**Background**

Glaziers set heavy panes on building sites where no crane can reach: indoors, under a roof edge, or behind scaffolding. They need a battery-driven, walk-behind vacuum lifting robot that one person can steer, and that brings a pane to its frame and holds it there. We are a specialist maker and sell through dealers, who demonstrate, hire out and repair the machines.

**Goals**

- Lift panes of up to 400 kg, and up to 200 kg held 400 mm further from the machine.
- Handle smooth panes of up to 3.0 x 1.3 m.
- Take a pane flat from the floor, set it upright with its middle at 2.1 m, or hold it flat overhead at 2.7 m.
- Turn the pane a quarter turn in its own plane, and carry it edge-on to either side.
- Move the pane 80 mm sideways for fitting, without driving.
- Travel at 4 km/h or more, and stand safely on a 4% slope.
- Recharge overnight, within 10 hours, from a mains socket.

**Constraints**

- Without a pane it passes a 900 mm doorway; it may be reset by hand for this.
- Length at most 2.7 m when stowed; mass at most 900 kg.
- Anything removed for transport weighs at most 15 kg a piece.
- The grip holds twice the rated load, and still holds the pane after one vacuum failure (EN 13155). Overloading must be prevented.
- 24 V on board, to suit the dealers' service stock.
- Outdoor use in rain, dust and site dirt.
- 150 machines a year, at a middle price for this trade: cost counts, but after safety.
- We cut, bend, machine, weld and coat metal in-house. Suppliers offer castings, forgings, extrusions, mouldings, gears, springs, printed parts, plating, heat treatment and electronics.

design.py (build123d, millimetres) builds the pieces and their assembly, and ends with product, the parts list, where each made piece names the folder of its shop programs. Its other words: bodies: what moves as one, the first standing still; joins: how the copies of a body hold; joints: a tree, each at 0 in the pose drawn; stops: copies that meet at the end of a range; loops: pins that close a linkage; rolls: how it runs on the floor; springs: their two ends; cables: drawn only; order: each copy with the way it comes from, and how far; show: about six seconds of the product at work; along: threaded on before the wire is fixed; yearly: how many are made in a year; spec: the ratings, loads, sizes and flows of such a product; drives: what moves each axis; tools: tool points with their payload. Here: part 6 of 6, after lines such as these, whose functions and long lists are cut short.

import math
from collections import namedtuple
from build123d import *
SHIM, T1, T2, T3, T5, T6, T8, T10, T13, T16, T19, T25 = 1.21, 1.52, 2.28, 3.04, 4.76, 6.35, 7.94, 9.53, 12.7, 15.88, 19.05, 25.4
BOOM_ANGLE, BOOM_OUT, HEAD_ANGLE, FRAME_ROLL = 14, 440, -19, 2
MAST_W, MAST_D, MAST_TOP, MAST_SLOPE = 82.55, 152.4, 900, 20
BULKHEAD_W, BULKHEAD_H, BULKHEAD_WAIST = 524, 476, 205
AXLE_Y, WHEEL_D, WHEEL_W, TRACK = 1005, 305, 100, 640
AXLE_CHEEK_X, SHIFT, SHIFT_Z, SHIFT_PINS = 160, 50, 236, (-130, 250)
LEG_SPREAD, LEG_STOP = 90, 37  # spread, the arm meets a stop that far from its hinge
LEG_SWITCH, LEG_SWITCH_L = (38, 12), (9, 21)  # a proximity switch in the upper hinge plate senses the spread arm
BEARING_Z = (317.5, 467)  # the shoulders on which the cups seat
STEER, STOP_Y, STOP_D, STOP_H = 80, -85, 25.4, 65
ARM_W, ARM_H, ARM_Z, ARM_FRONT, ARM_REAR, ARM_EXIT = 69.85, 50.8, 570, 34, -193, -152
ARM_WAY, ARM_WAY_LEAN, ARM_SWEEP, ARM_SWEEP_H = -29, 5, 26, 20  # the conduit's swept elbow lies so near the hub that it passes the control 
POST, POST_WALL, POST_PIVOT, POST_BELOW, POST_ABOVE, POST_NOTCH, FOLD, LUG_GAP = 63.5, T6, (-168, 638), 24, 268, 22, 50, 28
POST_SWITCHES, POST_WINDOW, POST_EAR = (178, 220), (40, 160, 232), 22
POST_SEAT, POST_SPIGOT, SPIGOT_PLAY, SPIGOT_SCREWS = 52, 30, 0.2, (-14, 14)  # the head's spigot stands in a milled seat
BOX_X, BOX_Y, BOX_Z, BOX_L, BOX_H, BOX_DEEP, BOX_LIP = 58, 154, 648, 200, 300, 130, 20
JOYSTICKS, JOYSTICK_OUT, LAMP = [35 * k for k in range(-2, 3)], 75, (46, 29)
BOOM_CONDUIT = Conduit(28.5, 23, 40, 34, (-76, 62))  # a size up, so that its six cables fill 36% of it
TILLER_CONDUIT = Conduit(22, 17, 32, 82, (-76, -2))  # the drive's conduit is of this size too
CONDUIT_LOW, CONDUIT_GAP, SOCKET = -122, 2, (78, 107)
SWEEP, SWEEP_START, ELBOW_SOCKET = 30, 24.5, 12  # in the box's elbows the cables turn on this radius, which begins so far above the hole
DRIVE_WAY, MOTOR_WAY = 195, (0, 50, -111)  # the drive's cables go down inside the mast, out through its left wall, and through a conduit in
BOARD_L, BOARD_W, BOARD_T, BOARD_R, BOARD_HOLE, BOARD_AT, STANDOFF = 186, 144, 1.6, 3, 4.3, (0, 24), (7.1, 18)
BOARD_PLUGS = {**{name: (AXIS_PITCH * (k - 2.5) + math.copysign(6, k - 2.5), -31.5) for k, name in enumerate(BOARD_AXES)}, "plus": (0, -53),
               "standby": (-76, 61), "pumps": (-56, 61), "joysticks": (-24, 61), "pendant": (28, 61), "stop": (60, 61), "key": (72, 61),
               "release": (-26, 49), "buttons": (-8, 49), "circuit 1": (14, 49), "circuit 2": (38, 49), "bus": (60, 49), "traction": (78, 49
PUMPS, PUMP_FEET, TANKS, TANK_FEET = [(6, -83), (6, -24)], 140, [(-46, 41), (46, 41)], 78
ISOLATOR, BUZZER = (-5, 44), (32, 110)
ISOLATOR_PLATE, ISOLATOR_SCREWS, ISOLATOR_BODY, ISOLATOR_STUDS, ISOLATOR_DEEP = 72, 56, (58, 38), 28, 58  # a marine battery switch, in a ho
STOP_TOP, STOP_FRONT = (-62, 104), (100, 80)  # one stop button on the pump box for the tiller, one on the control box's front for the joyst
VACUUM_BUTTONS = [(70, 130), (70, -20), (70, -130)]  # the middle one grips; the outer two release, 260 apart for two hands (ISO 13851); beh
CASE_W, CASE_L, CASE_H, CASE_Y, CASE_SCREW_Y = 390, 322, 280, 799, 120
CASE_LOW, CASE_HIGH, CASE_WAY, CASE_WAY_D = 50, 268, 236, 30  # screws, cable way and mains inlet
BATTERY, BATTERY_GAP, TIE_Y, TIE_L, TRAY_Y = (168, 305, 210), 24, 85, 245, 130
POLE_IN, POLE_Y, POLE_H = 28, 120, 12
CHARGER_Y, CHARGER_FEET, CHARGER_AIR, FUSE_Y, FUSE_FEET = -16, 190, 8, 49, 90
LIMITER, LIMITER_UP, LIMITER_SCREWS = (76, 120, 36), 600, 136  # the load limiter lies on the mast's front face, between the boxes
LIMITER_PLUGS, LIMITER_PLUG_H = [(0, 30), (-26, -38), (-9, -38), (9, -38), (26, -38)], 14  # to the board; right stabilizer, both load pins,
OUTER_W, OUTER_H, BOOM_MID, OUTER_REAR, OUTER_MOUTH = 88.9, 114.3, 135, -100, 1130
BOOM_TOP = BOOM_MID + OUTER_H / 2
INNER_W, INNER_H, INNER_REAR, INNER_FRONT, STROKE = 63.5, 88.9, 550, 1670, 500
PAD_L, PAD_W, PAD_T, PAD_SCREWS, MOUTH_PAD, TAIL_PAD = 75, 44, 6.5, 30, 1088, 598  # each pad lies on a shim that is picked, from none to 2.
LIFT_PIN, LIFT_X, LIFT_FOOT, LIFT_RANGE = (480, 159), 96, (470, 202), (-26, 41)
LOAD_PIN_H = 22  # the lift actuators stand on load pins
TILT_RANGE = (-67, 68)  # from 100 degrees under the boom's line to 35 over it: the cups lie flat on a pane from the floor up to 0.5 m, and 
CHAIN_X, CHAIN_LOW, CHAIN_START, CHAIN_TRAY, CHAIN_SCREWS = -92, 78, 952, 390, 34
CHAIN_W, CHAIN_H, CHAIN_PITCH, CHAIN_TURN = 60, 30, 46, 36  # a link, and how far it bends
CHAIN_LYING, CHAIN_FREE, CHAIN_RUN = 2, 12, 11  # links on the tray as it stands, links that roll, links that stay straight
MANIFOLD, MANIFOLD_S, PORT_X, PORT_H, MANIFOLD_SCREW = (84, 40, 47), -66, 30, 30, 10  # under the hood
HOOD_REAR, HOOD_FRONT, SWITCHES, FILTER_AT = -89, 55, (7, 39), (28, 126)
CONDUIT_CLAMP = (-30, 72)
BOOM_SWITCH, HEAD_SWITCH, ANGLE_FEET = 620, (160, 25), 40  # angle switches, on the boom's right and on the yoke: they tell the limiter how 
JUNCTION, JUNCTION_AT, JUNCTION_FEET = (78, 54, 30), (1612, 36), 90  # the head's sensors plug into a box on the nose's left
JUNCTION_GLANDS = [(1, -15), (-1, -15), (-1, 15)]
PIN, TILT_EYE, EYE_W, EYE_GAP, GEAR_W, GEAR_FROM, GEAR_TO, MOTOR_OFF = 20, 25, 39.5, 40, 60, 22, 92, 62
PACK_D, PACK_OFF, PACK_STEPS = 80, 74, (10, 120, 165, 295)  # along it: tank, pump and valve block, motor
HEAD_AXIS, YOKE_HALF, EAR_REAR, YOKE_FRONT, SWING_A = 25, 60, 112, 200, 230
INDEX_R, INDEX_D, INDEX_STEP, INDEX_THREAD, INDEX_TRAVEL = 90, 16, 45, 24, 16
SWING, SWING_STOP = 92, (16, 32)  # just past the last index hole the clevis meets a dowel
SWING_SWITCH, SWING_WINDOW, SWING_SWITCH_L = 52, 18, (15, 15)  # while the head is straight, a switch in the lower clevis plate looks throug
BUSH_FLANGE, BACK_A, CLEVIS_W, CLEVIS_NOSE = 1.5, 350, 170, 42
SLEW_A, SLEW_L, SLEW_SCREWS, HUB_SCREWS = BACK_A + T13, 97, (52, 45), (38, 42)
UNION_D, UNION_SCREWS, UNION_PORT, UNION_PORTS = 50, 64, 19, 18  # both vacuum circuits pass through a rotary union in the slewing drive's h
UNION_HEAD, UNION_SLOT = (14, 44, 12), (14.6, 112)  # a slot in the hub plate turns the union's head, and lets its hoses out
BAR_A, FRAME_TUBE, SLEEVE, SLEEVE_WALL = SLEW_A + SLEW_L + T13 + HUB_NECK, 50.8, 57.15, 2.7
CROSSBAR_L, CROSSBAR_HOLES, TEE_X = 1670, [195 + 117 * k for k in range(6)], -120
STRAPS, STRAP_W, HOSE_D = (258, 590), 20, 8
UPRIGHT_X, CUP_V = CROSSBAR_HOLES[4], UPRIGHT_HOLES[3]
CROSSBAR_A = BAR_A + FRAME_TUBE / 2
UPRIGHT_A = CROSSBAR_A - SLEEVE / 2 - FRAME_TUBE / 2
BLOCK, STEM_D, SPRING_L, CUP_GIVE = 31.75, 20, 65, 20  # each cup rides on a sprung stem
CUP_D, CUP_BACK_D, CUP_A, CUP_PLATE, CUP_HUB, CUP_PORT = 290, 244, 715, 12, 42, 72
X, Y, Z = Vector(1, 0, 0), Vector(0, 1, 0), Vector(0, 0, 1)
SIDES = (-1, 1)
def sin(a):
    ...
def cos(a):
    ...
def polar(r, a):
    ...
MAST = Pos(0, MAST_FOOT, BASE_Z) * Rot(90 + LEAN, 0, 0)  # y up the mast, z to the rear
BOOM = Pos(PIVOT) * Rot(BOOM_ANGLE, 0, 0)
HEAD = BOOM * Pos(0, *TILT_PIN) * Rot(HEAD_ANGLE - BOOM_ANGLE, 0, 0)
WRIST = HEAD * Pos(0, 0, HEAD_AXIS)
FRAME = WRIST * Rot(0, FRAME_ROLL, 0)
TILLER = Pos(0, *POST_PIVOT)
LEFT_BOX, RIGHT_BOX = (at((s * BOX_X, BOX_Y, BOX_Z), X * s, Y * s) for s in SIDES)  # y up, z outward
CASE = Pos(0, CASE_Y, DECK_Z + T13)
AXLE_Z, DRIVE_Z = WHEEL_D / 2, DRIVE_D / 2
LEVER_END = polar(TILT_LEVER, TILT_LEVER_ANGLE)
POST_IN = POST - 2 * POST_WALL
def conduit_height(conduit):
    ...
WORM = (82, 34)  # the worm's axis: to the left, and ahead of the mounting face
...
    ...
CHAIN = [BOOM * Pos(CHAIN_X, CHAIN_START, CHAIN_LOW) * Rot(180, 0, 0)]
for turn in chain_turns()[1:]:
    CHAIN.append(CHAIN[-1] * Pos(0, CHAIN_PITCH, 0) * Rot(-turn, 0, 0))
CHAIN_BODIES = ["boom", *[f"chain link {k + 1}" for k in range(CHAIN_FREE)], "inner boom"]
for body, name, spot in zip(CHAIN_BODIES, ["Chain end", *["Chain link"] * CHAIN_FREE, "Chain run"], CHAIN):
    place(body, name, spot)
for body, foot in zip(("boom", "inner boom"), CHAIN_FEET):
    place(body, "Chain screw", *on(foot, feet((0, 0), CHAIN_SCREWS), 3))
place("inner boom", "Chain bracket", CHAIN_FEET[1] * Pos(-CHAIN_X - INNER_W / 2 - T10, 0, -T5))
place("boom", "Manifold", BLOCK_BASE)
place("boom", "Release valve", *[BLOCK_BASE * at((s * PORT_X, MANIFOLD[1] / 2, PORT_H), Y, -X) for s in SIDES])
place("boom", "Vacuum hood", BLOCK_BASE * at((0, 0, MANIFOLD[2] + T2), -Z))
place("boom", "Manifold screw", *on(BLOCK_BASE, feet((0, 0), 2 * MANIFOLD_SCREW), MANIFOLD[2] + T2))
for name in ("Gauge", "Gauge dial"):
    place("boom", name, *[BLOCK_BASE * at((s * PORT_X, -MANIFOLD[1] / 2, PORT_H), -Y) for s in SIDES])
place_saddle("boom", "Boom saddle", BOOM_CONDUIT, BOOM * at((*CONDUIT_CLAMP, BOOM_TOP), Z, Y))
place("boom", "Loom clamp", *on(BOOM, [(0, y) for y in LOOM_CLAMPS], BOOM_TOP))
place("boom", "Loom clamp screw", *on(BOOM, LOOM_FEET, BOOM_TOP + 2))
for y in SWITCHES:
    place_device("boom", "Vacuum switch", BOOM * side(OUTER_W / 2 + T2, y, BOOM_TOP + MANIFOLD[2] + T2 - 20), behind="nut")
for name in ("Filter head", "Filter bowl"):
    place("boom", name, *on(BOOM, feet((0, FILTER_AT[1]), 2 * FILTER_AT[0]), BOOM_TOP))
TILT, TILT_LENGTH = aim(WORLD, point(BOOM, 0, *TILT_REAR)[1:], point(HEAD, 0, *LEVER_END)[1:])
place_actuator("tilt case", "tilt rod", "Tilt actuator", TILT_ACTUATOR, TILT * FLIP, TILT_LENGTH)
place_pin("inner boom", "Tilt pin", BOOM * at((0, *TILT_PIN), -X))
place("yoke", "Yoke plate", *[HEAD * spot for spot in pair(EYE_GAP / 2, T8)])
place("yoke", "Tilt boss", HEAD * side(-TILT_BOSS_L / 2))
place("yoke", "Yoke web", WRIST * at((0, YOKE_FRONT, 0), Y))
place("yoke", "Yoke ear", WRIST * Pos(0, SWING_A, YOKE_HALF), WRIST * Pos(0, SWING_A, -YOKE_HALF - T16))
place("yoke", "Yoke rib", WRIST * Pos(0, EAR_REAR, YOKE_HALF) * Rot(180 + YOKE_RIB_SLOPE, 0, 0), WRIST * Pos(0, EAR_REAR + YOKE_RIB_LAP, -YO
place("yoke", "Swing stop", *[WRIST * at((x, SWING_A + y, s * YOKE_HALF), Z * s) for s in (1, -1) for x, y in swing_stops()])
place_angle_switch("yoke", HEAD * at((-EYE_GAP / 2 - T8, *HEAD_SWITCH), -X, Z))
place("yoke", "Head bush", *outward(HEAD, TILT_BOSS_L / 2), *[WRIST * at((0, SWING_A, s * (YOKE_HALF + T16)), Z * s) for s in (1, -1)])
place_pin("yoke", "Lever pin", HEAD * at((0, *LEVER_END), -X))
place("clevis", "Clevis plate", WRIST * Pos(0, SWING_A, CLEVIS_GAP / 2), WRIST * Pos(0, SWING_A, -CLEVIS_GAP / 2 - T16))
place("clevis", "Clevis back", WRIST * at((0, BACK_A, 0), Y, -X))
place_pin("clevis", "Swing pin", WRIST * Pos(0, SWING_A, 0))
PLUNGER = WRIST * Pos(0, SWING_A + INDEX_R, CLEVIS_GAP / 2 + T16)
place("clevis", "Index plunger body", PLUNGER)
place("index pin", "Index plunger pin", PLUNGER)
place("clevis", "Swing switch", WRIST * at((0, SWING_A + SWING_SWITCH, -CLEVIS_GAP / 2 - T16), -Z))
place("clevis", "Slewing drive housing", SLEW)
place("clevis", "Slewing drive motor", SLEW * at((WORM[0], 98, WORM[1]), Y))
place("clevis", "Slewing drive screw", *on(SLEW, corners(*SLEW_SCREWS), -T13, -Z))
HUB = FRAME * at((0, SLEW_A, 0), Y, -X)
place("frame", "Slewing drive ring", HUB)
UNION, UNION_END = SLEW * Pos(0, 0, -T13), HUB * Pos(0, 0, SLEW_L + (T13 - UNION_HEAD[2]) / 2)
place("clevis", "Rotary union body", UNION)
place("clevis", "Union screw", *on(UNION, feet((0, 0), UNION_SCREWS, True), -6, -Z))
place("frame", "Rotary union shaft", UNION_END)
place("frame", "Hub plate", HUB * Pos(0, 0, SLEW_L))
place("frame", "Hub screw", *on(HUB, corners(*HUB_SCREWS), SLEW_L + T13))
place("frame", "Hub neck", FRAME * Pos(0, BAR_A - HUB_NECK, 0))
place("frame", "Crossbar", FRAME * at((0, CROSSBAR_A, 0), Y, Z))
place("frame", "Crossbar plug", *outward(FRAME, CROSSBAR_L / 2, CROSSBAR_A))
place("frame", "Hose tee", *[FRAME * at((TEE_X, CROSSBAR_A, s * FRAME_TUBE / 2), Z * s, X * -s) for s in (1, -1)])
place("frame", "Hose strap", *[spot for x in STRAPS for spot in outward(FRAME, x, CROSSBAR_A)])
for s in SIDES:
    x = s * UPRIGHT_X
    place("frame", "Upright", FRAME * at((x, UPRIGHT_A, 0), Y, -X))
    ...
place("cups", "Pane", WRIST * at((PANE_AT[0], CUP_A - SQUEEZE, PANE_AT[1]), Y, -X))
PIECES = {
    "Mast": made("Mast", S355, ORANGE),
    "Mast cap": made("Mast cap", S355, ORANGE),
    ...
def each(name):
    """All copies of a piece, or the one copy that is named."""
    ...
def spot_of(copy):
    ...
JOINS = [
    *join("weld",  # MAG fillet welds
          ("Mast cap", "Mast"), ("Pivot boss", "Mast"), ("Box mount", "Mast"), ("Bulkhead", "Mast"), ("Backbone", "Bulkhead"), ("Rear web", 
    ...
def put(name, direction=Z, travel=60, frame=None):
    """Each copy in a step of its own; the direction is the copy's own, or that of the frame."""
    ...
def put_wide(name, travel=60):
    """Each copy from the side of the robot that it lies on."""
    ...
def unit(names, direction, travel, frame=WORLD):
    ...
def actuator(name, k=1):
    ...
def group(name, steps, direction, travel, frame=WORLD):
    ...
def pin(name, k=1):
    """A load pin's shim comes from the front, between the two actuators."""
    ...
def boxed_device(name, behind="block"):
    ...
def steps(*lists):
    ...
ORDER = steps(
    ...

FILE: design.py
    boxed_device("Vacuum button"), put("Vacuum tank", travel=BOX_DEEP), put("Foot screw", travel=BOX_DEEP)[8:], put("Check valve", travel=BOX_DEEP),
    boxed_device("Pendant socket", "nut"), boxed_device("Joystick"), boxed_device("Cable gland", "nut"), boxed_device("Stop button"), put("Door spacer", travel=10),
    *[group(f"door {k}", put(f"Box door-{k}") + put(f"Door gasket-{k}", travel=10), X * s, 60) for k, s in enumerate(SIDES, 1)], put("Door screw", travel=10),
    # head
    group("yoke", steps(put("Tilt boss"), put_wide("Yoke plate"), put("Yoke rib", -Z), put("Yoke web"), put("Yoke ear-1"), put("Yoke ear-2", -Z), put("Head bush", travel=20), put("Swing stop", travel=25),
                        put("Angle switch-2", travel=100), put("Angle switch screw", travel=10)[2:]), Y, 120, HEAD), pin("Tilt pin"),
    unit(actuator("Tilt"), -Z, 120, TILT), put("Anchor spacer", -Y, 60, BOOM), pin("Anchor pin"), pin("Lever pin"), put("Junction box", travel=10), put("Junction box screw", travel=10),
    group("clevis", steps(put("Clevis back"), put("Clevis plate", -Y), unit(["Slewing drive housing", "Slewing drive ring", "Slewing drive motor"], Y, 40, HEAD), put("Slewing drive screw", travel=35),
                          unit(["Rotary union body", "Rotary union shaft"], -Y, 140, HEAD), put("Union screw", travel=20)), Y, 180, HEAD),
    pin("Swing pin"), unit(["Index plunger body", "Index plunger pin"], Z, 40, HEAD), put("Swing switch", travel=20),
    # frame and cups
    group("crossbar", put("Hub plate") + put("Hub neck", Y) + put("Crossbar") + put("Hose tee", travel=10), Y, 40, FRAME), put("Hub screw", travel=35),
    *[group(f"upright {k}", put(f"Upright-{k}") + put(f"Cross sleeve-{k}"), X * s, 230, FRAME) for k, s in ((1, -1), (2, 1))],
    *[group(f"holder {k}", put(f"Cup sleeve-{k}") + put(f"Stem block-{k}") + put(f"Knob nut-{k}") + put("Stem bush", travel=20)[2 * k - 2 : 2 * k], Z * j, 90, FRAME) for k, j in enumerate(SIDES * 2, 1)],
    put("Frame head washer"), put("Upright screw", travel=130), put("Holder screw", travel=80), put("Frame washer", travel=15), put("Frame nut", travel=15), put("Star knob", travel=15), put("Crossbar plug", travel=20), put("Tube plug", travel=20),
    *[group(f"cup {k}", steps(put(f"Cup back-{k}"), put(f"Cup seal-{k}", -Z), put(f"Hose elbow-{k}", travel=12), put(f"Cup stem-{k}", -Z, 30), put(f"Cup spring-{k}", -Z, 200)), Y, 130, FRAME) for k in range(1, 5)],
    put("Stem washer", travel=30), put("Stem nut", travel=30), [{"put": [copy], "in_place": "tied"} for copy in each("Hose strap")], put("Pane"))


# ---------------------------------------------------------------- joints
def joint(name, kind, parent, child, frame, axis, span=None, **more):
    return {"name": name, "type": kind, "on": parent, "moves": child, "at": point(frame), "axis": way(frame, axis), **({"range": list(span)} if span else {}), **more}


def strut_travel(pivot, foot, top, angles):
    """How far a strut between foot and top (y, z) turns and runs out while the top swings through the angles."""
    ends = [(Pos(0, *pivot) * Rot(a, 0, 0) * Pos(0, top[0] - pivot[0], top[1] - pivot[1])).position - Vector(0, *foot) for a in (0, *range(angles[0], angles[1] + 1))]
    turns, runs = [math.degrees(math.atan2(e.Z, e.Y) - math.atan2(ends[0].Z, ends[0].Y)) for e in ends], [e.length - ends[0].length for e in ends]
    return (round(min(turns), 2), round(max(turns), 2)), (round(min(runs), 2), round(max(runs), 2))


LIFT_SWING, LIFT_RUN = strut_travel(point(BOOM)[1:], LIFT_FOOT, point(BOOM, 0, *LIFT_PIN)[1:], LIFT_RANGE)
TILT_SWING, TILT_RUN = strut_travel(point(HEAD)[1:], point(TILT)[1:], point(HEAD, 0, *LEVER_END)[1:], TILT_RANGE)
STRUT_SWING, STRUT_RUN = strut_travel(POST_PIVOT, *STRUT_ENDS, (0, FOLD))
JOINTS = [
    joint("side shift", "slide", "chassis", "axle", Pos(0, AXLE_Y, AXLE_Z), X, (-SHIFT, SHIFT)),
    joint("shift actuator eye", "hinge", "chassis", "shift case", SHIFTER, X, (-1, 1)),
    joint("shift actuator", "slide", "shift case", "shift rod", SHIFTER, Y, (-SHIFT, SHIFT)),
    joint("steering", "hinge", "chassis", "steering", Pos(0, 0, BEARING_Z[1]), Z, (-STEER, STEER), holds_by="hand"),
    joint("travel", "hinge", "steering", "drive wheel", DRIVE, -Z),
    joint("tiller", "hinge", "steering", "tiller", TILLER, X, (0, FOLD), holds_by="hand"),
    joint("gas spring foot", "hinge", "steering", "strut rod", STRUT, X, STRUT_SWING),
    joint("gas spring", "slide", "strut rod", "strut tube", STRUT, Y, STRUT_RUN),
    joint("lift", "hinge", "chassis", "boom", BOOM, X, LIFT_RANGE),
    joint("telescope", "slide", "boom", "inner boom", BOOM_AXIS * Pos(0, MOUTH_PAD, 0), Y, (-BOOM_OUT, STROKE - BOOM_OUT)),
    joint("reach actuator eye", "hinge", "boom", "reach case", spot_of("Reach actuator housing-1"), X, (-1, 1)),
    joint("reach actuator", "slide", "reach case", "reach rod", spot_of("Reach actuator housing-1"), Y, (-BOOM_OUT, STROKE - BOOM_OUT)),
    joint("tilt", "hinge", "inner boom", "yoke", HEAD, X, TILT_RANGE),
    joint("tilt actuator eye", "hinge", "inner boom", "tilt case", TILT, X, TILT_SWING),
    joint("tilt actuator", "slide", "tilt case", "tilt rod", TILT, Y, TILT_RUN),
    joint("index pin", "slide", "clevis", "index pin", PLUNGER, Z, (0, INDEX_TRAVEL), holds_by=["Index plunger body-1", "Index plunger pin-1"]),
    # Swung across and tilted flat, 400 kg load the index pin with 2100 N m: 23 kN, or 120 N/mm2 in shear.
    joint("swing", "hinge", "yoke", "clevis", WRIST * Pos(0, SWING_A, 0), Z, (-SWING, SWING), after={"index pin": INDEX_TRAVEL}, holds_by=["Index plunger pin-1", "Yoke ear-1"]),
    joint("rotation", "hinge", "clevis", "frame", HUB, Z),  # endless: no hose or cable is wound up
    joint("cup springs", "slide", "frame", "cups", FRAME * Pos(0, UPRIGHT_A, 0), -Y, (0, CUP_GIVE))]
LOOPS = [{"between": ["strut tube", "tiller"], "at": [0, *STRUT_ENDS[1]], "axis": [1, 0, 0]}, {"between": ["tilt rod", "yoke"], "at": point(HEAD, 0, *LEVER_END), "axis": [1, 0, 0]},
         {"between": ["shift rod", "axle"], "at": point(spot_of("Shift actuator rod-1")), "axis": [0, 1, 0]},
         {"between": ["reach rod", "inner boom"], "at": point(spot_of("Reach actuator rod-1")), "axis": [1, 0, 0]}]
for k, (hand, s) in enumerate(zip(HANDS, SIDES), 1):
    foot = spot_of(f"Lift actuator housing-{k}") * FLIP
    JOINTS += [
        joint(f"{hand} wheel", "hinge", "axle", f"{hand} wheel", Pos(s * TRACK / 2, AXLE_Y, AXLE_Z), -X),
        joint(f"{hand} lock", "slide", "chassis", f"{hand} lock", spot_of(f"Lock pin-{k}"), Z, (0, 85), loose=True),
        joint(f"{hand} stabilizer", "hinge", "chassis", f"{hand} leg", spot_of(f"Leg-{k}"), Z * s, (0, LEG_SPREAD), holds_by=[f"Lock pin-{k}", f"Leg-{k}"]),
        joint(f"{hand} roller", "hinge", f"{hand} leg", f"{hand} roller", spot_of(f"Roller-{k}"), Z),
        joint(f"{hand} lift eye", "hinge", "chassis", f"{hand} lift case", foot, X, LIFT_SWING),
        joint(f"{hand} lift actuator", "slide", f"{hand} lift case", f"{hand} lift rod", foot, Y, LIFT_RUN)]
    LOOPS.append({"between": [f"{hand} lift rod", "boom"], "at": point(BOOM, s * LIFT_X, *LIFT_PIN), "axis": [1, 0, 0]})
for k, turn in enumerate(chain_turns()[1:-1], 1):
    JOINTS.append(joint(CHAIN_BODIES[k], "hinge", CHAIN_BODIES[k - 1], CHAIN_BODIES[k], CHAIN[k], -X, (round(-turn, 2) - (0 if k == 1 else 1 if k < CHAIN_FREE - 1 else 4), round(CHAIN_TURN - turn, 2) + 1), limp=True))
LOOPS.append({"between": CHAIN_BODIES[-2:], "at": point(CHAIN[-1]), "axis": [1, 0, 0]})


def run_telescope(start, end, seconds, **others):
    count, moves = round(abs(end - start) / CHAIN_PITCH * 2), []
    for k in range(1, count + 1):
        out = start + (end - start) * k / count
        links = {CHAIN_BODIES[n]: round(a - b, 3) for n, (a, b) in enumerate(zip(chain_turns(out), chain_turns())) if 0 < n < CHAIN_FREE - 1 and n != CHAIN_FREE // 2}
        moves.append({"move": {"telescope": out, **links, **{name: a + (b - a) * k / count for name, (a, b) in others.items()}}, "seconds": seconds / count, "steady": True})
    return moves


# ---------------------------------------------------------------- cables and hoses
# Supply rails
#   +24 V battery: two 12 V 100 Ah in series, slow main fuse 100 A, isolator 200 A; 16 mm2 cores. The charger feeds it with 15 A.
#   mains: from the fused inlet to the charger alone; each half of the battery box, and its lid, has its own earth stud. While the mains is on, a contact in the charger
#     holds the traction controller's inhibit input, through two cores in the upper gland: the robot can't drive off with its cord plugged in.
#   +24 V standby: its own 15 A fuse at the battery, the isolator's second pole, 2.5 mm2 to the board, where the drives' rail backs it up through a diode. The key
#     circuit, each pump, each vacuum circuit and the warning have a fuse each: they stay live after a stop or a blown main fuse, and none takes another with it.
#   key circuit, 3 A from standby: key switch, both stop buttons, the pendant's stop button (a relay bridges it while the pendant is unplugged), then the traction
#     controller's key input, which feeds its logic and the main contactor's coil. Any of them cuts all six drives, and every brake falls in.
#   +24 V drives: behind the main contactor, 150 A, to the traction controller and the board. Joysticks, limiter and its sensors take 3 A of it.
# Drivers, and the cables that reach them
#   travel motor 62 A (150 peak): two 16 mm2 cores; its brake 1 A: its own lead; both from the traction controller, inside the mast and the drive conduit
#   throttles, belly switch, horn, charge meter, tiller switch (the upright tiller brakes): traction controller, tiller conduit, which carries the key switch's cores too
#   full speed needs a signal from the board that both vacuum circuits are released; without it, and at steering lock (steering sensor, its own lead), 1.5 km/h are left
#   lift 2 x 14 A, tilt 14 A, telescope 14 A (each limited to 17), side shift 6 A, rotation 4 A: each has its driver built in, which starts and stops it softly. The board
#     gives it a fuse, a 30 A plug and two signals, in one cable: through the front glands, or the boom conduit and the cable chain. The two lift actuators run in step
#     over a bus core, and both stop if one does; brakes, load-holding valves and end switches are inside each actuator.
#   load limiter 0.25 A: 15 cores through the upper gland. Both load pins and both stabilizer switches have leads of their own; the angle sensors on boom and yoke,
#     the swing switch (through the junction box) and the telescope's position come over its CAN bus. It allows each way of lift, telescope and tilt by a relay of
#     its own on the board, side shift and rotation by two more, and each way of travel at the traction controller; a dead sensor or core allows nothing.
#   latching valves 2 x 0.13 A, a cable each in the boom conduit: the middle button on the pump box, or the pendant's (unplugged as the robot stands), joins the
#     cups to the tanks. To vent them, the upper button gives each release coil its plus and the lower one its minus; a latching relay follows each valve.
#   vacuum switches, in their valves' cables: they watch the cups' side. While the cups grip, each runs its pump (2 A, relay on the board, crossover between the
#     boxes) from -68 to -75 kPa. Raising, running out, tilting and rotation need a relay held in, by both circuits at -65 kPa or better, or by both released;
#     when it falls, for weak vacuum, a dead switch or a blown fuse, the alarm sounds from the warning's fuse or the joysticks'.
RUBBER, RED, BLUE = "black rubber", "#e0493c plastic", "#3c3f9e plastic"


def run(body, frame, *points):
    """Points on a body, given in a frame; a point may have the cable's direction as a fourth entry."""
    return [(body, (frame * Pos(*p[:3])).position, Vector(way(frame, p[3])) if len(p) > 3 else None) for p in points]


def smooth(*runs):
    """Where no direction is given, the cable runs on as smoothly as its neighbours allow."""
    route, points = steps(*runs), []
    for k, (body, p, direction) in enumerate(route):
        before, after = p - route[max(k - 1, 0)][1], route[min(k + 1, len(route) - 1)][1] - p
        direction = direction or (before * after.length**2 + after * before.length**2 if 0 < k < len(route) - 1 else before + after)
        points.append((body, p, direction.normalized()))
    return points


def cable(d, finish, *runs):
    return {"d": d, "finish": finish, "through": [[body, [round(v, 2) for v in p], [round(v, 4) for v in direction]] for body, p, direction in smooth(*runs)]}


def inside(route, across, offset, rise):
    """One cable's lane through a conduit and its fittings: off their middle by the offset, which at first points across, and by the rise."""
    points, before = [], route[0][2]
    for body, p, direction in route:
        across, before = across - (before + direction) * (across.dot(direction) / (1 + before.dot(direction))), direction
        points.append((body, p + across * offset + direction.cross(across) * rise, direction))
    return points


def fixed(frame, *points):
    return run("chassis", frame, *points)


def passage(name, offset=0, inward=True, ends=(24, -18), rise=0):
    """Through a gland or grommet, off its middle by the offset and the rise."""
    return fixed(spot_of(name), *[(offset, rise, z, -Z if inward else Z) for z in ends[:: 1 if inward else -1]])


def crossover(offset, rise):
    """From the left box into the right one."""
    return passage("Box grommet-1", offset, ends=(16, -8), rise=rise) + passage("Box grommet-3", -offset, False, (16, -8), rise)


def backward(points):
    return [(body, p, direction and -direction) for body, p, direction in points[::-1]]


def elbow_way(body, name, start, height, radius):
    """The middle of an elbow's passage, from behind the panel to the conduit's seat."""
    return run(body, spot_of(name), *[(0, start - radius * sin(a), height - radius * (1 - cos(a)), Y * cos(a) + Z * sin(a)) for a in (90, 45, 0)])


def up_the_box(name, conduit, beyond):
    """Through an elbow on the control box, and on through the conduit's saddles."""
    height = conduit_height(conduit)
    return elbow_way("chassis", name, SWEEP_START, height, SWEEP) + fixed(LEFT_BOX, (BOX_L / 2 + height, conduit.saddles[1] + beyond, conduit.out, Y))


def plug(name, leaving=True):
    """At one of the board's plugs, which stand upright."""
    return fixed(BOARD, *[(*BOARD_PLUGS[name], z, Z if leaving else -Z) for z in (BOARD_T, 24)[:: 1 if leaving else -1]])


def limiter_plug(k, leaving=True):
    return fixed(LIMITER_BASE, (*LIMITER_PLUGS[k], LIMITER[2] + LIMITER_PLUG_H, Z if leaving else -Z))


def junction_gland(k, leaving=True):
    s, y = JUNCTION_GLANDS[k]
    return run("inner boom", JUNCTION_BASE, (s * (JUNCTION[0] / 2 + 10), y, JUNCTION[2] / 2 - 2, X * (s if leaving else -s)))


def motor_end(body, name):
    return run(body, spot_of(name), (0, GEAR_TO + 175, MOTOR_OFF, -Y), (0, GEAR_TO + 150, MOTOR_OFF, -Y))


def down_the_bulkhead(x):
    return fixed(MAST, (x, LIMITER_UP - 90, -80), *[(x, y, -T25 - 4, -Y) for y in (BULKHEAD_H - 90, 170)])


def along_the_boom(lane):
    """On the boom's top, through both loom clamps; the lanes lie side by side."""
    return run("boom", BOOM, *[(LANE * lane, y, BOOM_TOP + 4.5, Y) for y in (240, 560)])


def round_the_boom(lane):
    x = LANE * lane
    return run("boom", BOOM, (42, 690 - 2 * x, BOOM_TOP + 6.5), (52, 800 - 2 * x, 150))


def through_chain(lane):
    """From the boom's right side under it into the chain, and out of that at the nose."""
    x, low = LANE * lane, BOOM_MID - OUTER_H / 2 - 6
    way_in = run("boom", BOOM, (50, 920 - 2 * x, low + 4), (0, 1010 + x, low), (CHAIN_X + 30 - x, 1010 + x, low + 3))
    links = [run(body, spot, (-x, CHAIN_PITCH / 2, 0, Y)) for body, spot in zip(CHAIN_BODIES, CHAIN)]
    return way_in + steps(*links) + run("inner boom", CHAIN[-1], (-x, CHAIN_RUN * CHAIN_PITCH, 0, Y))


def to_the_head(lane):
    x = CHAIN_X - LANE * lane
    return along_the_boom(lane) + round_the_boom(lane) + through_chain(lane) + run("inner boom", BOOM, (x, 1715, 170), (x, 1700, 50))


LANE = 9
POLE_X, POLE_Z = BATTERY[0] + BATTERY_GAP / 2 - POLE_IN, T2 + BATTERY[2] + POLE_H + 2
BUTTON_BACK, STOP_BACK = T2 + 28 - BOX_L / 2, T2 + 45
MAIN_POLE, STANDBY_POLE, STUD_Y = ISOLATOR[0] + ISOLATOR_STUDS / 2, ISOLATOR[0] - ISOLATOR_STUDS / 2, BOX_H / 2 - ISOLATOR_DEEP + 6
STUD_IN, STUD_OUT = (ISOLATOR[1] + s * (ISOLATOR_STUDS / 2 + 5) for s in (1, -1))
BOOM_WAY = smooth(up_the_box("Boom elbow-1", BOOM_CONDUIT, 20), fixed(WORLD, (-86, 8, 825), (-87, 62, 892)),
                  run("boom", BOOM, (-90, 35, 32), (-96, 135, 55), (-99, 175, 135), (-106, 150, 200), (-88, 94, 216),
                      *[(CONDUIT_CLAMP[0] + x, CONDUIT_CLAMP[1], BOOM_TOP + conduit_height(BOOM_CONDUIT), X) for x in (-6, 6)]))
TILLER_WAY = smooth(up_the_box("Conduit elbow-1", TILLER_CONDUIT, 6), fixed(WORLD, (-104, -4, 742)), run("steering", spot_of("Screwed elbow-1"), (0, 78, ARM_SWEEP_H, -Y)),
                    backward(elbow_way("steering", "Screwed elbow-1", ARM_SWEEP, ARM_SWEEP_H, ARM_SWEEP)))
DRIVE_ROUTE = smooth(passage("Box grommet-2", ends=(6, -30)), fixed(MAST, (0, 425, 88), (0, DRIVE_WAY + 40, MAST_D / 2, -Y)), passage("Conduit fitting-1", 0, False, (2, -14)),
                     fixed(WORLD, (-125, 228, 242), (-210, 168, 246), (-236, 66, 258), (-178, 4, 262)), run("steering", spot_of("Conduit fitting-2"), *[(0, 0, z, -Z) for z in (10, 2, -14)]))
CABLES = [
    # batteries and charger
    cable(7, RUBBER, fixed(CASE, (-POLE_X, POLE_Y, POLE_Z), (0, POLE_Y - 6, POLE_Z), (POLE_X, POLE_Y, POLE_Z))),
    cable(7, RED, fixed(CASE, (POLE_X, -POLE_Y, POLE_Z, Y), (145, -10, 228), (100, FUSE_Y - 3, 232), (38, FUSE_Y, 232, -X))),
    cable(7, RED, fixed(CASE, (-38, FUSE_Y, 232, -X), (-112, 20, 238), (-112, -72, 240), (-40, -102, 240)), passage("Battery grommet-1", 4, False),
          fixed(WORLD, (8, 520, 430), (50, 400, 540)), passage("Cable gland-4", -2.5), fixed(RIGHT_BOX, (46, -56, 109), (12, 20, 112), (MAIN_POLE, 76, 104), (MAIN_POLE, STUD_Y, STUD_IN, -Z))),
    cable(4, RED, fixed(CASE, (-38, FUSE_Y + 4, 241, -X), (-108, 24, 246), (-108, -72, 247), (-38, -100, 247)), passage("Battery grommet-1", 0, False, rise=6),
          fixed(WORLD, (2, 520, 437), (46, 400, 547)), passage("Cable gland-4", 3.5), fixed(RIGHT_BOX, (44, -58, 116), (-2, 14, 116), (STANDBY_POLE, 76, 104), (STANDBY_POLE, STUD_Y, STUD_IN, -Z))),
    cable(7, RUBBER, fixed(CASE, (-POLE_X, -POLE_Y, POLE_Z, X), (-50, -108, 232)), passage("Battery grommet-1", -4, False),
          fixed(WORLD, (-8, 520, 430), (-50, 390, 535)), passage("Cable gland-1", 3.6), fixed(LEFT_BOX, (-45, -88, 92), (-2, -82, 80, X))),
    cable(4, RED, fixed(CASE, (85, CHARGER_Y + 16, 235, X), (108, 25, 242), (80, FUSE_Y + 8, 242), (38, FUSE_Y + 4, 241, -X))),
    cable(4, RUBBER, fixed(CASE, (-85, CHARGER_Y - 25, 230, -X), (-135, -70, 228), (-POLE_X, -POLE_Y, POLE_Z, -Y))),
    cable(4, RUBBER, fixed(CASE, (-20, CHARGER_Y - 45, 232, -Y), (-8, -110, 229)), passage("Battery grommet-1", 0, False, rise=-6),
          fixed(WORLD, (0, 520, 422), (-24, 392, 526), (-110, 322, 622)), passage("Cable gland-3", -4.5), fixed(LEFT_BOX, (-40, -24, 110), (6, -56, 114), (28, -74, 82, -Z))),
    cable(7, RUBBER, fixed(CASE, (0, CASE_L / 2 - 12, CASE_WAY, -Y), (-30, 100, 250), (-110, 70, 255), (-135, 15, 252), (-85, CHARGER_Y + 10, 242, X))),
    *[cable(2.8, "#b5c22e plastic", fixed(CASE, (4 * s, CASE_L / 2 - 12, CASE_WAY + 7, -Y), (40 * s, 118, 254), (150 * s, 84, 254)), fixed(spot_of(f"Earth terminal-{k}"), (17, 0, 2.4, -X))) for k, s in enumerate(SIDES, 1)],
    cable(2.8, "#b5c22e plastic", fixed(CASE, (0, CASE_L / 2 - 12, CASE_WAY + 9, -Y), (30, 125, 256), (95, 135, 264), (110, 100, 270)), fixed(spot_of("Earth terminal-3"), (17, 0, 2.4, -X))),
    # in and between the boxes
    cable(7, RED, fixed(RIGHT_BOX, (MAIN_POLE + 5, STUD_Y, STUD_OUT + 5, X), (48, 106, 42)), backward(crossover(5.8, 0)), fixed(LEFT_BOX, (-76, 100, 52), (-86, 40, 66), (-82, -40, 80), (-74, -76, 80, -Y))),
    cable(4, RED, fixed(RIGHT_BOX, (STANDBY_POLE, STUD_Y, STUD_OUT, -Z), (0, STUD_Y, 10), (27, 104, 29), (66, 130, 43)), backward(crossover(2.5, 6.3)), fixed(LEFT_BOX, (-80, 117, 52), (-81, 96, 60)), plug("standby", False)),
    cable(7, RED, fixed(LEFT_BOX, (-54, -76, 80, X), (-2, -72, 80, X))),
    cable(7, RED, plug("plus"), fixed(LEFT_BOX, (-18, -34, 78), (-48, -50, 86), (-54, -76, 80, -Y))),
    cable(7, RUBBER, plug("minus"), fixed(LEFT_BOX, (8, -27, 79), (10, -66, 80, -Y))),
    cable(3, RUBBER, plug("stop"), fixed(LEFT_BOX, (40, 84, 90), (STOP_BACK - BOX_L / 2, STOP_FRONT[1] - 6, STOP_FRONT[0], -X))),
    cable(3, RUBBER, fixed(LEFT_BOX, (STOP_BACK - BOX_L / 2, STOP_FRONT[1] + 6, STOP_FRONT[0] - 8, X), (-39, 94, 72), (-66, 118, 46)), crossover(-6.8, 2),
          fixed(RIGHT_BOX, (70, 116, 70), (20, 96, 116), (-45, 84, 112), (STOP_TOP[0], BOX_H / 2 - STOP_BACK, STOP_TOP[1], Y))),
    cable(5, RUBBER, plug("traction"), fixed(LEFT_BOX, (66, 40, 82), (42, -30, 88), (36, -66, 82, -Y))),
    cable(4, RUBBER, fixed(LEFT_BOX, (22, -66, 82, Y), (0, -44, 66), (-45, -36, 54), (-64, -57, 50, -Y))),
    cable(3, RUBBER, plug("key"), fixed(LEFT_BOX, (72, 40, 88), (60, -30, 90), (52, -66, 80, -Y))),
    *[cable(3, RUBBER, plug("joysticks"), fixed(LEFT_BOX, ((x + BOARD_PLUGS["joysticks"][0]) / 2, 86, 68), (x, 108, JOYSTICK_OUT, Y))) for x in JOYSTICKS],
    cable(3, RUBBER, plug("joysticks"), fixed(LEFT_BOX, (10, 100, 50), (LAMP[0], BOX_H / 2 - T2 - 20, LAMP[1], Y))),
    cable(7, RUBBER, plug("pendant"), fixed(LEFT_BOX, (52, 94, 72), (BOX_L / 2 - 14, SOCKET[1] - 5, SOCKET[0], X))),
    *[cable(4, RUBBER, plug("pumps"), fixed(LEFT_BOX, (-62, 100, 58), (-76, 116, 44)), crossover(*lane), fixed(RIGHT_BOX, (88, 90, 46, -Y), (88, pump[1] + 26, 44, -Y), (pump[0] + 60, pump[1], 44, -X)))
      for lane, pump in zip(((2.5, -6.3), (-2.5, -6.3)), PUMPS)],
    cable(3, RUBBER, plug("pumps"), fixed(LEFT_BOX, (-60, 104, 58), (-72, 124, 44)), crossover(-2, 6.8), fixed(RIGHT_BOX, (60, 112, 66), (10, 88, 90), (-45, 92, 70), (T2 + 20 - BOX_L / 2, BUZZER[1], BUZZER[0], -X))),
    *[cable(3, RUBBER, plug(name), fixed(LEFT_BOX, (-40, 90, 62), (-72, 114, 46)), crossover(*lane), fixed(RIGHT_BOX, (76, 106, 66), *rest, (BUTTON_BACK, button[1] - 6, button[0], -X)))
      for name, lane, button, rest in (("release", (-1.5, 0), VACUUM_BUTTONS[0], [(10, 90, 96), (-44, 104, 80)]), ("buttons", (-6.5, -3), VACUUM_BUTTONS[1], [(40, 84, 100), (-10, 10, 100)]))],
    cable(3, RUBBER, fixed(RIGHT_BOX, (BUTTON_BACK, VACUUM_BUTTONS[1][1] - 8, VACUUM_BUTTONS[1][0] + 10, X), (-52, -76, 86), (BUTTON_BACK, VACUUM_BUTTONS[2][1], VACUUM_BUTTONS[2][0], -X))),
    # lift and side shift
    *[cable(6.5, RUBBER, plug(f"{hand} lift"), fixed(LEFT_BOX, bend), passage("Cable gland-2", 3.6 * s, False), fixed(WORLD, *bow),
            run(f"{hand} lift case", spot_of(f"Lift actuator housing-{k}"), (-48 * s, 345, 40)), motor_end(f"{hand} lift case", f"Lift actuator housing-{k}"))
      for k, hand, s, bend, bow in ((1, "left", -1, (-56, -29, 82), [(-165, 350, 640)]), (2, "right", 1, (-46, -22, 80), [(-90, 345, 650), (60, 350, 665), (150, 390, 620)]))],
    cable(6, RUBBER, plug("side shift"), fixed(LEFT_BOX, (-26, -44, 92), (-52, -78, 102)), passage("Cable gland-1", -3.6, False), fixed(WORLD, (-162, 325, 520), (-178, 380, 280), (-196, 520, 168)),
          fixed(CASE, (-199, -160, 4, Y), (-199, 130, 4, Y), (-197, 178, 50), (-180, 215, 125)), run("shift case", SHIFTER, (0, GEAR_FROM, MOTOR_OFF, Y))),
    # load limiter: its cable to the board, and the leads of the load pins and the stabilizers' switches
    cable(8, RUBBER, plug("limiter"), fixed(LEFT_BOX, (24, 44, 90), (-40, 0, 100)), passage("Cable gland-3", 2.5, False), fixed(WORLD, (-120, 316, 659), (-40, 322, 688)), limiter_plug(0, False)),
    *[cable(4, RUBBER, limiter_plug(n), down_the_bulkhead(s * 9), fixed(WORLD, (s * 70, 388, 176), (s * 165, 420, 180), (s * 180, 455, 198)), fixed(spot_of(f"Load pin-{k}"), (0, -3, LOAD_PIN_H, -Z)))
      for k, s, n in ((1, -1, 3), (2, 1, 2))],
    *[cable(3, RUBBER, limiter_plug(n), down_the_bulkhead(s * 26), fixed(WORLD, (s * 90, 380, 168), (s * 186, 450, 166)), fixed(CASE, (s * 197, -160, 12, Y), (s * 197, -10, 12, Y), (s * 235, 26, 34), (s * 276, 31, 34)),
            fixed(spot_of(f"Stabilizer switch-{k}"), (0, 0, LEG_SWITCH_L[1], -Z))) for k, s, n in ((1, -1, 4), (2, 1, 1))],
    # travel, steering sensor and tiller
    *[cable(d, finish, fixed(LEFT_BOX, (x, -86, 80, -Y), (x - 22, -118, 54)), inside(DRIVE_ROUTE, Y, *lane)) for d, finish, x, lane in ((7, RED, 14, (3.7, 1.2)), (7, RUBBER, 22, (-3.7, 1.2)), (4, RUBBER, 30, (0, -5)))],
    cable(TILLER_CONDUIT.d, RUBBER, DRIVE_ROUTE[5:-1]),
    cable(5, RUBBER, run("steering", WORLD, (96, 0, DRIVE_Z + 56, Z), (80, -10, 235), (20, -62, 256), (-70, -76, 235), (-102, -40, 205), (-111, -24, DRIVE_Z + 47, -Z))),
    cable(4, RUBBER, fixed(spot_of("Steering sensor-1"), (0, 0, 28, Z), (-6, 24, 52)), fixed(WORLD, (-32, 50, 668), (-49, 96, 640), (-52, 176, 574), (-45, 179, 539)), passage("Box grommet-2", -4, False, (8, -1), 6),
          fixed(LEFT_BOX, (-24, -114, 60), (4, -86, 82, Y))),

    cable(8, RUBBER, fixed(LEFT_BOX, (52, -86, 80, -Y), (60, -116, 81)), inside(TILLER_WAY, X, -2, 0), run("steering", WORLD, (8, -74, ARM_Z + 1), (0, ARM_EXIT + 26, ARM_Z - 9), (0, ARM_EXIT, ARM_Z + ARM_H / 2 - 6, Z)),
          run("tiller", TILLER, (0, 19, 40), (-14, 20, 150), (-20, 10, POST_ABOVE - POST_SPIGOT, Z))),
    cable(3, RUBBER, fixed(LEFT_BOX, (62, -86, 78, -Y), (68, -116, 78)), inside(TILLER_WAY, X, 4.5, 0), run("steering", WORLD, (14, -62, ARM_Z + 7), (16, -97, ARM_Z)), run("steering", spot_of("Tiller switch-1"), (0, 0, -30, Z))),
    cable(TILLER_CONDUIT.d, RUBBER, TILLER_WAY[2:-2]),
    *[cable(3, RUBBER, run("tiller", TILLER, (-22, -10, POST_ABOVE - POST_SPIGOT, -Z), (-22, -10, z + 13, -Z), (x, -6, z, X))) for z, x in zip(POST_SWITCHES, (POST_IN / 2 - 32, POST_IN / 2 - 25))],
    # vacuum: each pump draws through its check valve on its tank
    *[cable(8, finish, fixed(RIGHT_BOX, (pump[0] + 38, pump[1], 86, Z), ((pump[0] + 38 + tank[0]) / 2, (pump[1] + tank[1] - 12) / 2, 120), (tank[0], tank[1] - 12, 94, -Z))) for pump, tank, finish in zip(PUMPS, TANKS, (RED, BLUE))],
    cable(BOOM_CONDUIT.d, RUBBER, BOOM_WAY[2:])]


def up_the_boom(name, lane):
    """From a plug on the board through the boom conduit; its lane there is a radius and an angle."""
    offset, rise = polar(*lane)
    x = BOARD_PLUGS[name][0] / 2 + 20
    return plug(name) + fixed(LEFT_BOX, (x, -48, 104), (x - 6, -110, 96), (48, CONDUIT_LOW - 6 - rise, BOOM_CONDUIT.out + 14 - offset)) + inside(BOOM_WAY, X, offset, rise)


def between_filters(x, z):
    return run("boom", BOOM, *[(x, FILTER_AT[1] + s * 15, BOOM_TOP + z, Y) for s in SIDES])


BOOM_SENSOR = spot_of("Angle switch-1")
CABLES += [
    cable(6.5, RUBBER, up_the_boom("telescope", (4, 90)), between_filters(0, 13), run("boom", BOOM, (-9, 190, BOOM_TOP + 12), (-21.5, 300, BOOM_TOP + 4, Y), (-21.5, 470, BOOM_TOP + 4, Y), (10, 516, BOOM_TOP + 14),
          (44, 540, BOOM_TOP + 14), (62, 546, 170), (60, 546, 100), (32, 546, 62), (-40, 546, 66), (-57, 546, 130), (-72, 552, 235), (-30, 530, 294)), motor_end("reach case", "Reach actuator housing-1")),
    cable(6.5, RUBBER, up_the_boom("tilt", (4, 210)), between_filters(0, 5), to_the_head(-0.5), run("inner boom", BOOM, (-120, 1630, -100), (-80, 1450, -170)),
          run("tilt case", spot_of("Tilt actuator housing-1"), *[(0, PACK_STEPS[3] + y, PACK_OFF, -Y) for y in (25, 0)])),
    cable(6.5, RUBBER, up_the_boom("rotation", (4, 330)), between_filters(8, 7), to_the_head(0.5), run("yoke", WRIST, (-100, 60, -170), (-125, 220, -190)),
          run("clevis", WRIST, (-140, BACK_A + 10, -20), (-138, SLEW_A + WORM[1], 300, Z)), run("clevis", spot_of("Slewing drive motor-1"), (28, 0, 232), (0, 0, 200, -Z))),
    # the sensors' bus, from one to the next
    cable(4, RUBBER, up_the_boom("bus", (7.6, 270)), between_filters(8, 18), along_the_boom(2.5), run("boom", BOOM, (47, BOOM_SWITCH - 12, BOOM_TOP + 3)), run("boom", BOOM_SENSOR, (0, 10, 8, -Y))),
    cable(4, RUBBER, run("boom", BOOM_SENSOR, (14, 0, 10, X), (70, -6, 8)), through_chain(2.2), run("inner boom", BOOM, (-105, 1690, 180), (-66, 1612, 130)), junction_gland(0, False)),
    cable(4, RUBBER, junction_gland(2), run("inner boom", BOOM, (-62, 1645, -90)), run("yoke", WRIST, (-70, 60, -140), (-64, 126, -65)), run("yoke", spot_of("Angle switch-2"), (-14, 0, 10, X))),
    cable(3, RUBBER, junction_gland(1), run("inner boom", BOOM, (-72, 1620, -125)), run("yoke", WRIST, (-95, 70, -225), (-70, 215, -220)),
          run("clevis", spot_of("Swing switch-1"), (0, 0, SWING_SWITCH_L[1] + 20, -Z), (0, 0, SWING_SWITCH_L[1], -Z)))]
for k, (s, finish, cups) in enumerate(((-1, RED, (2, 3)), (1, BLUE, (1, 4))), 1):
    port_z, tee, coil = BOOM_TOP + PORT_H + 5, spot_of(f"Hose tee-{k}"), (s * PORT_X - 5, MANIFOLD_S + MANIFOLD[1] / 2 + 62)
    lying = -s * (FRAME_TUBE + HOSE_D) / 2
    CABLES += [
        cable(5, RUBBER, up_the_boom(f"circuit {k}", (7.6, 90 - 60 * s)), run("boom", BOOM, *([(-2, 44, BOOM_TOP + 12, -Y), (coil[0] + 8, coil[1] - 16, BOOM_TOP + 10, -X)] if s < 0 else [(*coil, BOOM_TOP + 10, -Y)]))),
        cable(3, RUBBER, run("boom", BOOM, (*coil, BOOM_TOP + 24, Y), *([(-10, 34, BOOM_TOP + 27), (6, 22, BOOM_TOP + 29)] if s < 0 else []), (40.7, SWITCHES[k - 1], BOOM_TOP + 29, X))),
        cable(8, finish, fixed(spot_of(f"Vacuum tank-{k}"), (0, 14, TANK_H + TANK_PORT_H, Z), *[(36, 22, 118)] * (s < 0)), passage("Box grommet-4", -4.2 * s, ends=(6, -14)), fixed(WORLD, (160 + 5 * s, 372, 790), (125 + 5 * s, 355, 945)),
              run("boom", BOOM, (92 + 5 * s, 125, 170), (62 + 5 * s, 100, 246 - 5 * s), (s * PORT_X + 12, 66, port_z + 5), (s * PORT_X + 6.5, -2, port_z, -Y))),
        cable(8, finish, run("boom", BOOM, (s * PORT_X - 6.5, -2, port_z, Y), (s * PORT_X - 4, CONDUIT_CLAMP[1] + 2, port_z + 2), (s * FILTER_AT[0], FILTER_AT[1] - 21, BOOM_TOP + 22, Y))),
        cable(4, finish, run("boom", BOOM, (59.7, SWITCHES[k - 1], BOOM_TOP + 8, -Z), (66, 56, BOOM_TOP - 8), (60, 76, BOOM_TOP + 12), (24 + 10 * s, 66, BOOM_TOP + 24), (s * PORT_X + 8, 22, BOOM_TOP + 22, -Y), (s * PORT_X + 8, -6, BOOM_TOP + 22, -Y))),
        cable(8, finish, run("boom", BOOM, (s * FILTER_AT[0], FILTER_AT[1] + 21, BOOM_TOP + 22, Y)), to_the_head(1.5 * s), run("yoke", WRIST, (-105 - 12 * s, 70, -110), (-135 - 12 * s, 250, -210)),
              run("clevis", WRIST, (-150 - 10 * s, BACK_A - 32, -60)), run("clevis", UNION, *[(x, -s * UNION_PORTS / 2, -UNION_PORT, -X) for x in (70, 36)])),
        cable(8, finish, run("frame", UNION_END, (0, -s * UNION_HEAD[1] / 2, UNION_HEAD[2] / 2, Y * -s), (0, -s * (UNION_HEAD[1] / 2 + 26), UNION_HEAD[2] / 2 + 26, Z)),
              run("frame", FRAME, (0, CROSSBAR_A + 20, -s * 48, Y), (TEE_X / 2, CROSSBAR_A + 80, -s * 43, -X)), run("frame", tee, (0, -22, 12, Y)))]
    for cup in cups:
        elbow = spot_of(f"Hose elbow-{cup}")
        x, _, z = (FRAME.inverse() * elbow).position
        out = math.copysign(1, x)
        straps = [(out * (strap + end * STRAP_W / 2), CROSSBAR_A, lying, X * out) for strap in STRAPS for end in SIDES]
        CABLES.append(cable(8, finish, run("frame", FRAME, (TEE_X + 22 * out, CROSSBAR_A, -s * 37.4, X * out), *[(0, CROSSBAR_A, lying - 3 * s, X)] * (out > 0), *straps,
                                           (out * (UPRIGHT_X - 15 + 5 * s), CROSSBAR_A + 30, -s * 46), (1.08 * x + 5 * s * out, 659, 0.4 * z)), run("cups", elbow, (23, 0, 15.5, -X))))

product = {
    "name": "Walk-behind glazing robot",
    "yearly": 150,
    "pieces": PIECES,
    "bodies": BODIES,
    "joins": JOINS,
    "joints": JOINTS,
    "loops": LOOPS,
    "stops": [{"joint": "steering", "at": s * STEER, "between": ["Stop plate-1", "Steering stop-1"]} for s in SIDES]
    + [{"joint": "tiller", "at": end, "between": ["Tiller post-1", "Tiller lug-1"]} for end in (0, FOLD)]
    + [{"joint": f"{hand} stabilizer", "at": LEG_SPREAD, "between": [f"Leg-{k}", f"Leg stop-{k}"]} for k, hand in enumerate(HANDS, 1)]
    + [{"joint": "swing", "at": s * SWING, "between": ["Clevis plate-1", f"Swing stop-{k}"]} for k, s in enumerate(SIDES, 1)]
    + [{"joint": "cup springs", "at": 0, "between": ["Stem washer-1", "Stem bush-1"]}, {"joint": "cup springs", "at": CUP_GIVE, "between": ["Cup stem-1", "Stem bush-2"]}],
    "springs": [{"copy": copy, "from": ["frame", point(spot_of(copy))], "to": ["cups", point(spot_of(copy), z=SPRING_L)]} for copy in each("Cup spring")],
    "rolls": {"along": [0, 1, 0], "wheels": [["travel", "Drive tyre-1"], ["left wheel", "Front tyre-1"], ["right wheel", "Front tyre-2"]], "driven_by": "travel"},
    "drives": [
        {"joint": "travel", "by": ["Drive motor-1", "Drive tyre-1"], "rated": 100, "peak": 250, "speed": 620, "brake": True},  # 1200 W at 3300 rpm, 32:1: 4.9 km/h
        {"joint": "side shift", "by": ["Shift actuator tube-1", "Shift actuator rod-1"], "rated": 4500, "peak": 5400, "speed": 8, "brake": True},
        {"joint": "lift", "by": ["Lift actuator tube-1", "Lift actuator rod-1"], "rated": 12800, "peak": 15300, "speed": 1.3, "brake": True},  # two of 16 kN on 0.40 m
        {"joint": "telescope", "by": ["Reach actuator tube-1", "Reach actuator rod-1"], "rated": 16000, "peak": 19200, "speed": 9, "brake": True},  # 400 kg swung across ask for 14.4 kN, at a friction of 0.2
        {"joint": "tilt", "by": ["Tilt actuator tube-1", "Tilt actuator rod-1"], "rated": 6900, "peak": 8300, "speed": 1.3, "brake": True},  # 36 kN on 0.193 m; 400 kg ask for 35 kN at its ends
        {"joint": "rotation", "by": ["Slewing drive housing-1", "Slewing drive ring-1"], "rated": 200, "peak": 400, "speed": 6, "brake": True}],
    # 400 kg is the top of a load chart, simplified. With the pane upright and a margin of 1.25 against tipping, it carries, drawn in, 253 kg with the boom low
    # and 400 kg from 41 degrees up; run out, 143 kg low and 200 kg from 33 degrees up. With a stabilizer folded, 200 kg is the most.
    # The limiter weighs the pane at the load pins, on its shortest arm unless the head is straight, and rates it for the floor's slope, for the worst swing of the head
    # and for all of the side shift. At the chart's limit lamp and alarm come on, and only those moves are left that add to the margin, as worked out from boom angle,
    # reach and head angle together; side shift, rotation and travel stop. It also ends the lift at 55 degrees, ahead of the actuators' end switches.
    # Travel stops sooner: the robot must stand, and its braked wheel hold at a friction of 0.6, on a fall of 5% any way. With the boom low that is 218 kg drawn in
    # and 118 kg run out; 400 kg travel from 50 degrees up.
    # At -65 kPa, where the alarm sounds, and a friction of 0.5 the four cups hold 840 kg in shear, and one circuit alone 420 kg.
    "tools": [{"on": "Hub plate-1", "at": point(FRAME, 0, CUP_A, 0), "payload_kg": 400}],
    "cables": CABLES,
    "order": ORDER,
    "show": [
        *run_telescope(0, -7 * CHAIN_PITCH, 1.2, travel=(0, 180)),
        {"move": {"lift": 32, "tilt": -13, "index pin": INDEX_TRAVEL}, "seconds": 1.2},
        {"move": {"swing": 45}, "seconds": 0.7},
        {"move": {"swing": 0, "rotation": 90}, "seconds": 1.1},
        *run_telescope(-7 * CHAIN_PITCH, 0, 1.2, steering=(0, 35)),
        {"move": {"tilt": 60, "lift": 40, "side shift": 45, "index pin": 0}, "seconds": 1.2}],
    "spec": {"grams": 815000, "volts": 24, "loads": [{"on": "Hub plate-1", "newtons": 4000, "way": [0, 0, -1]}, {"on": "Cup back-1", "newtons": 1000, "way": [0, 0, -1]}],
             "flows": [{"of": "air", "bar": -0.75, "in": point(spot_of("Cup back-1"), CUP_PORT, 0, 2), "out": point(spot_of("Hose elbow-1"), 20, 0, 15.5), "bore": 5}]},
}
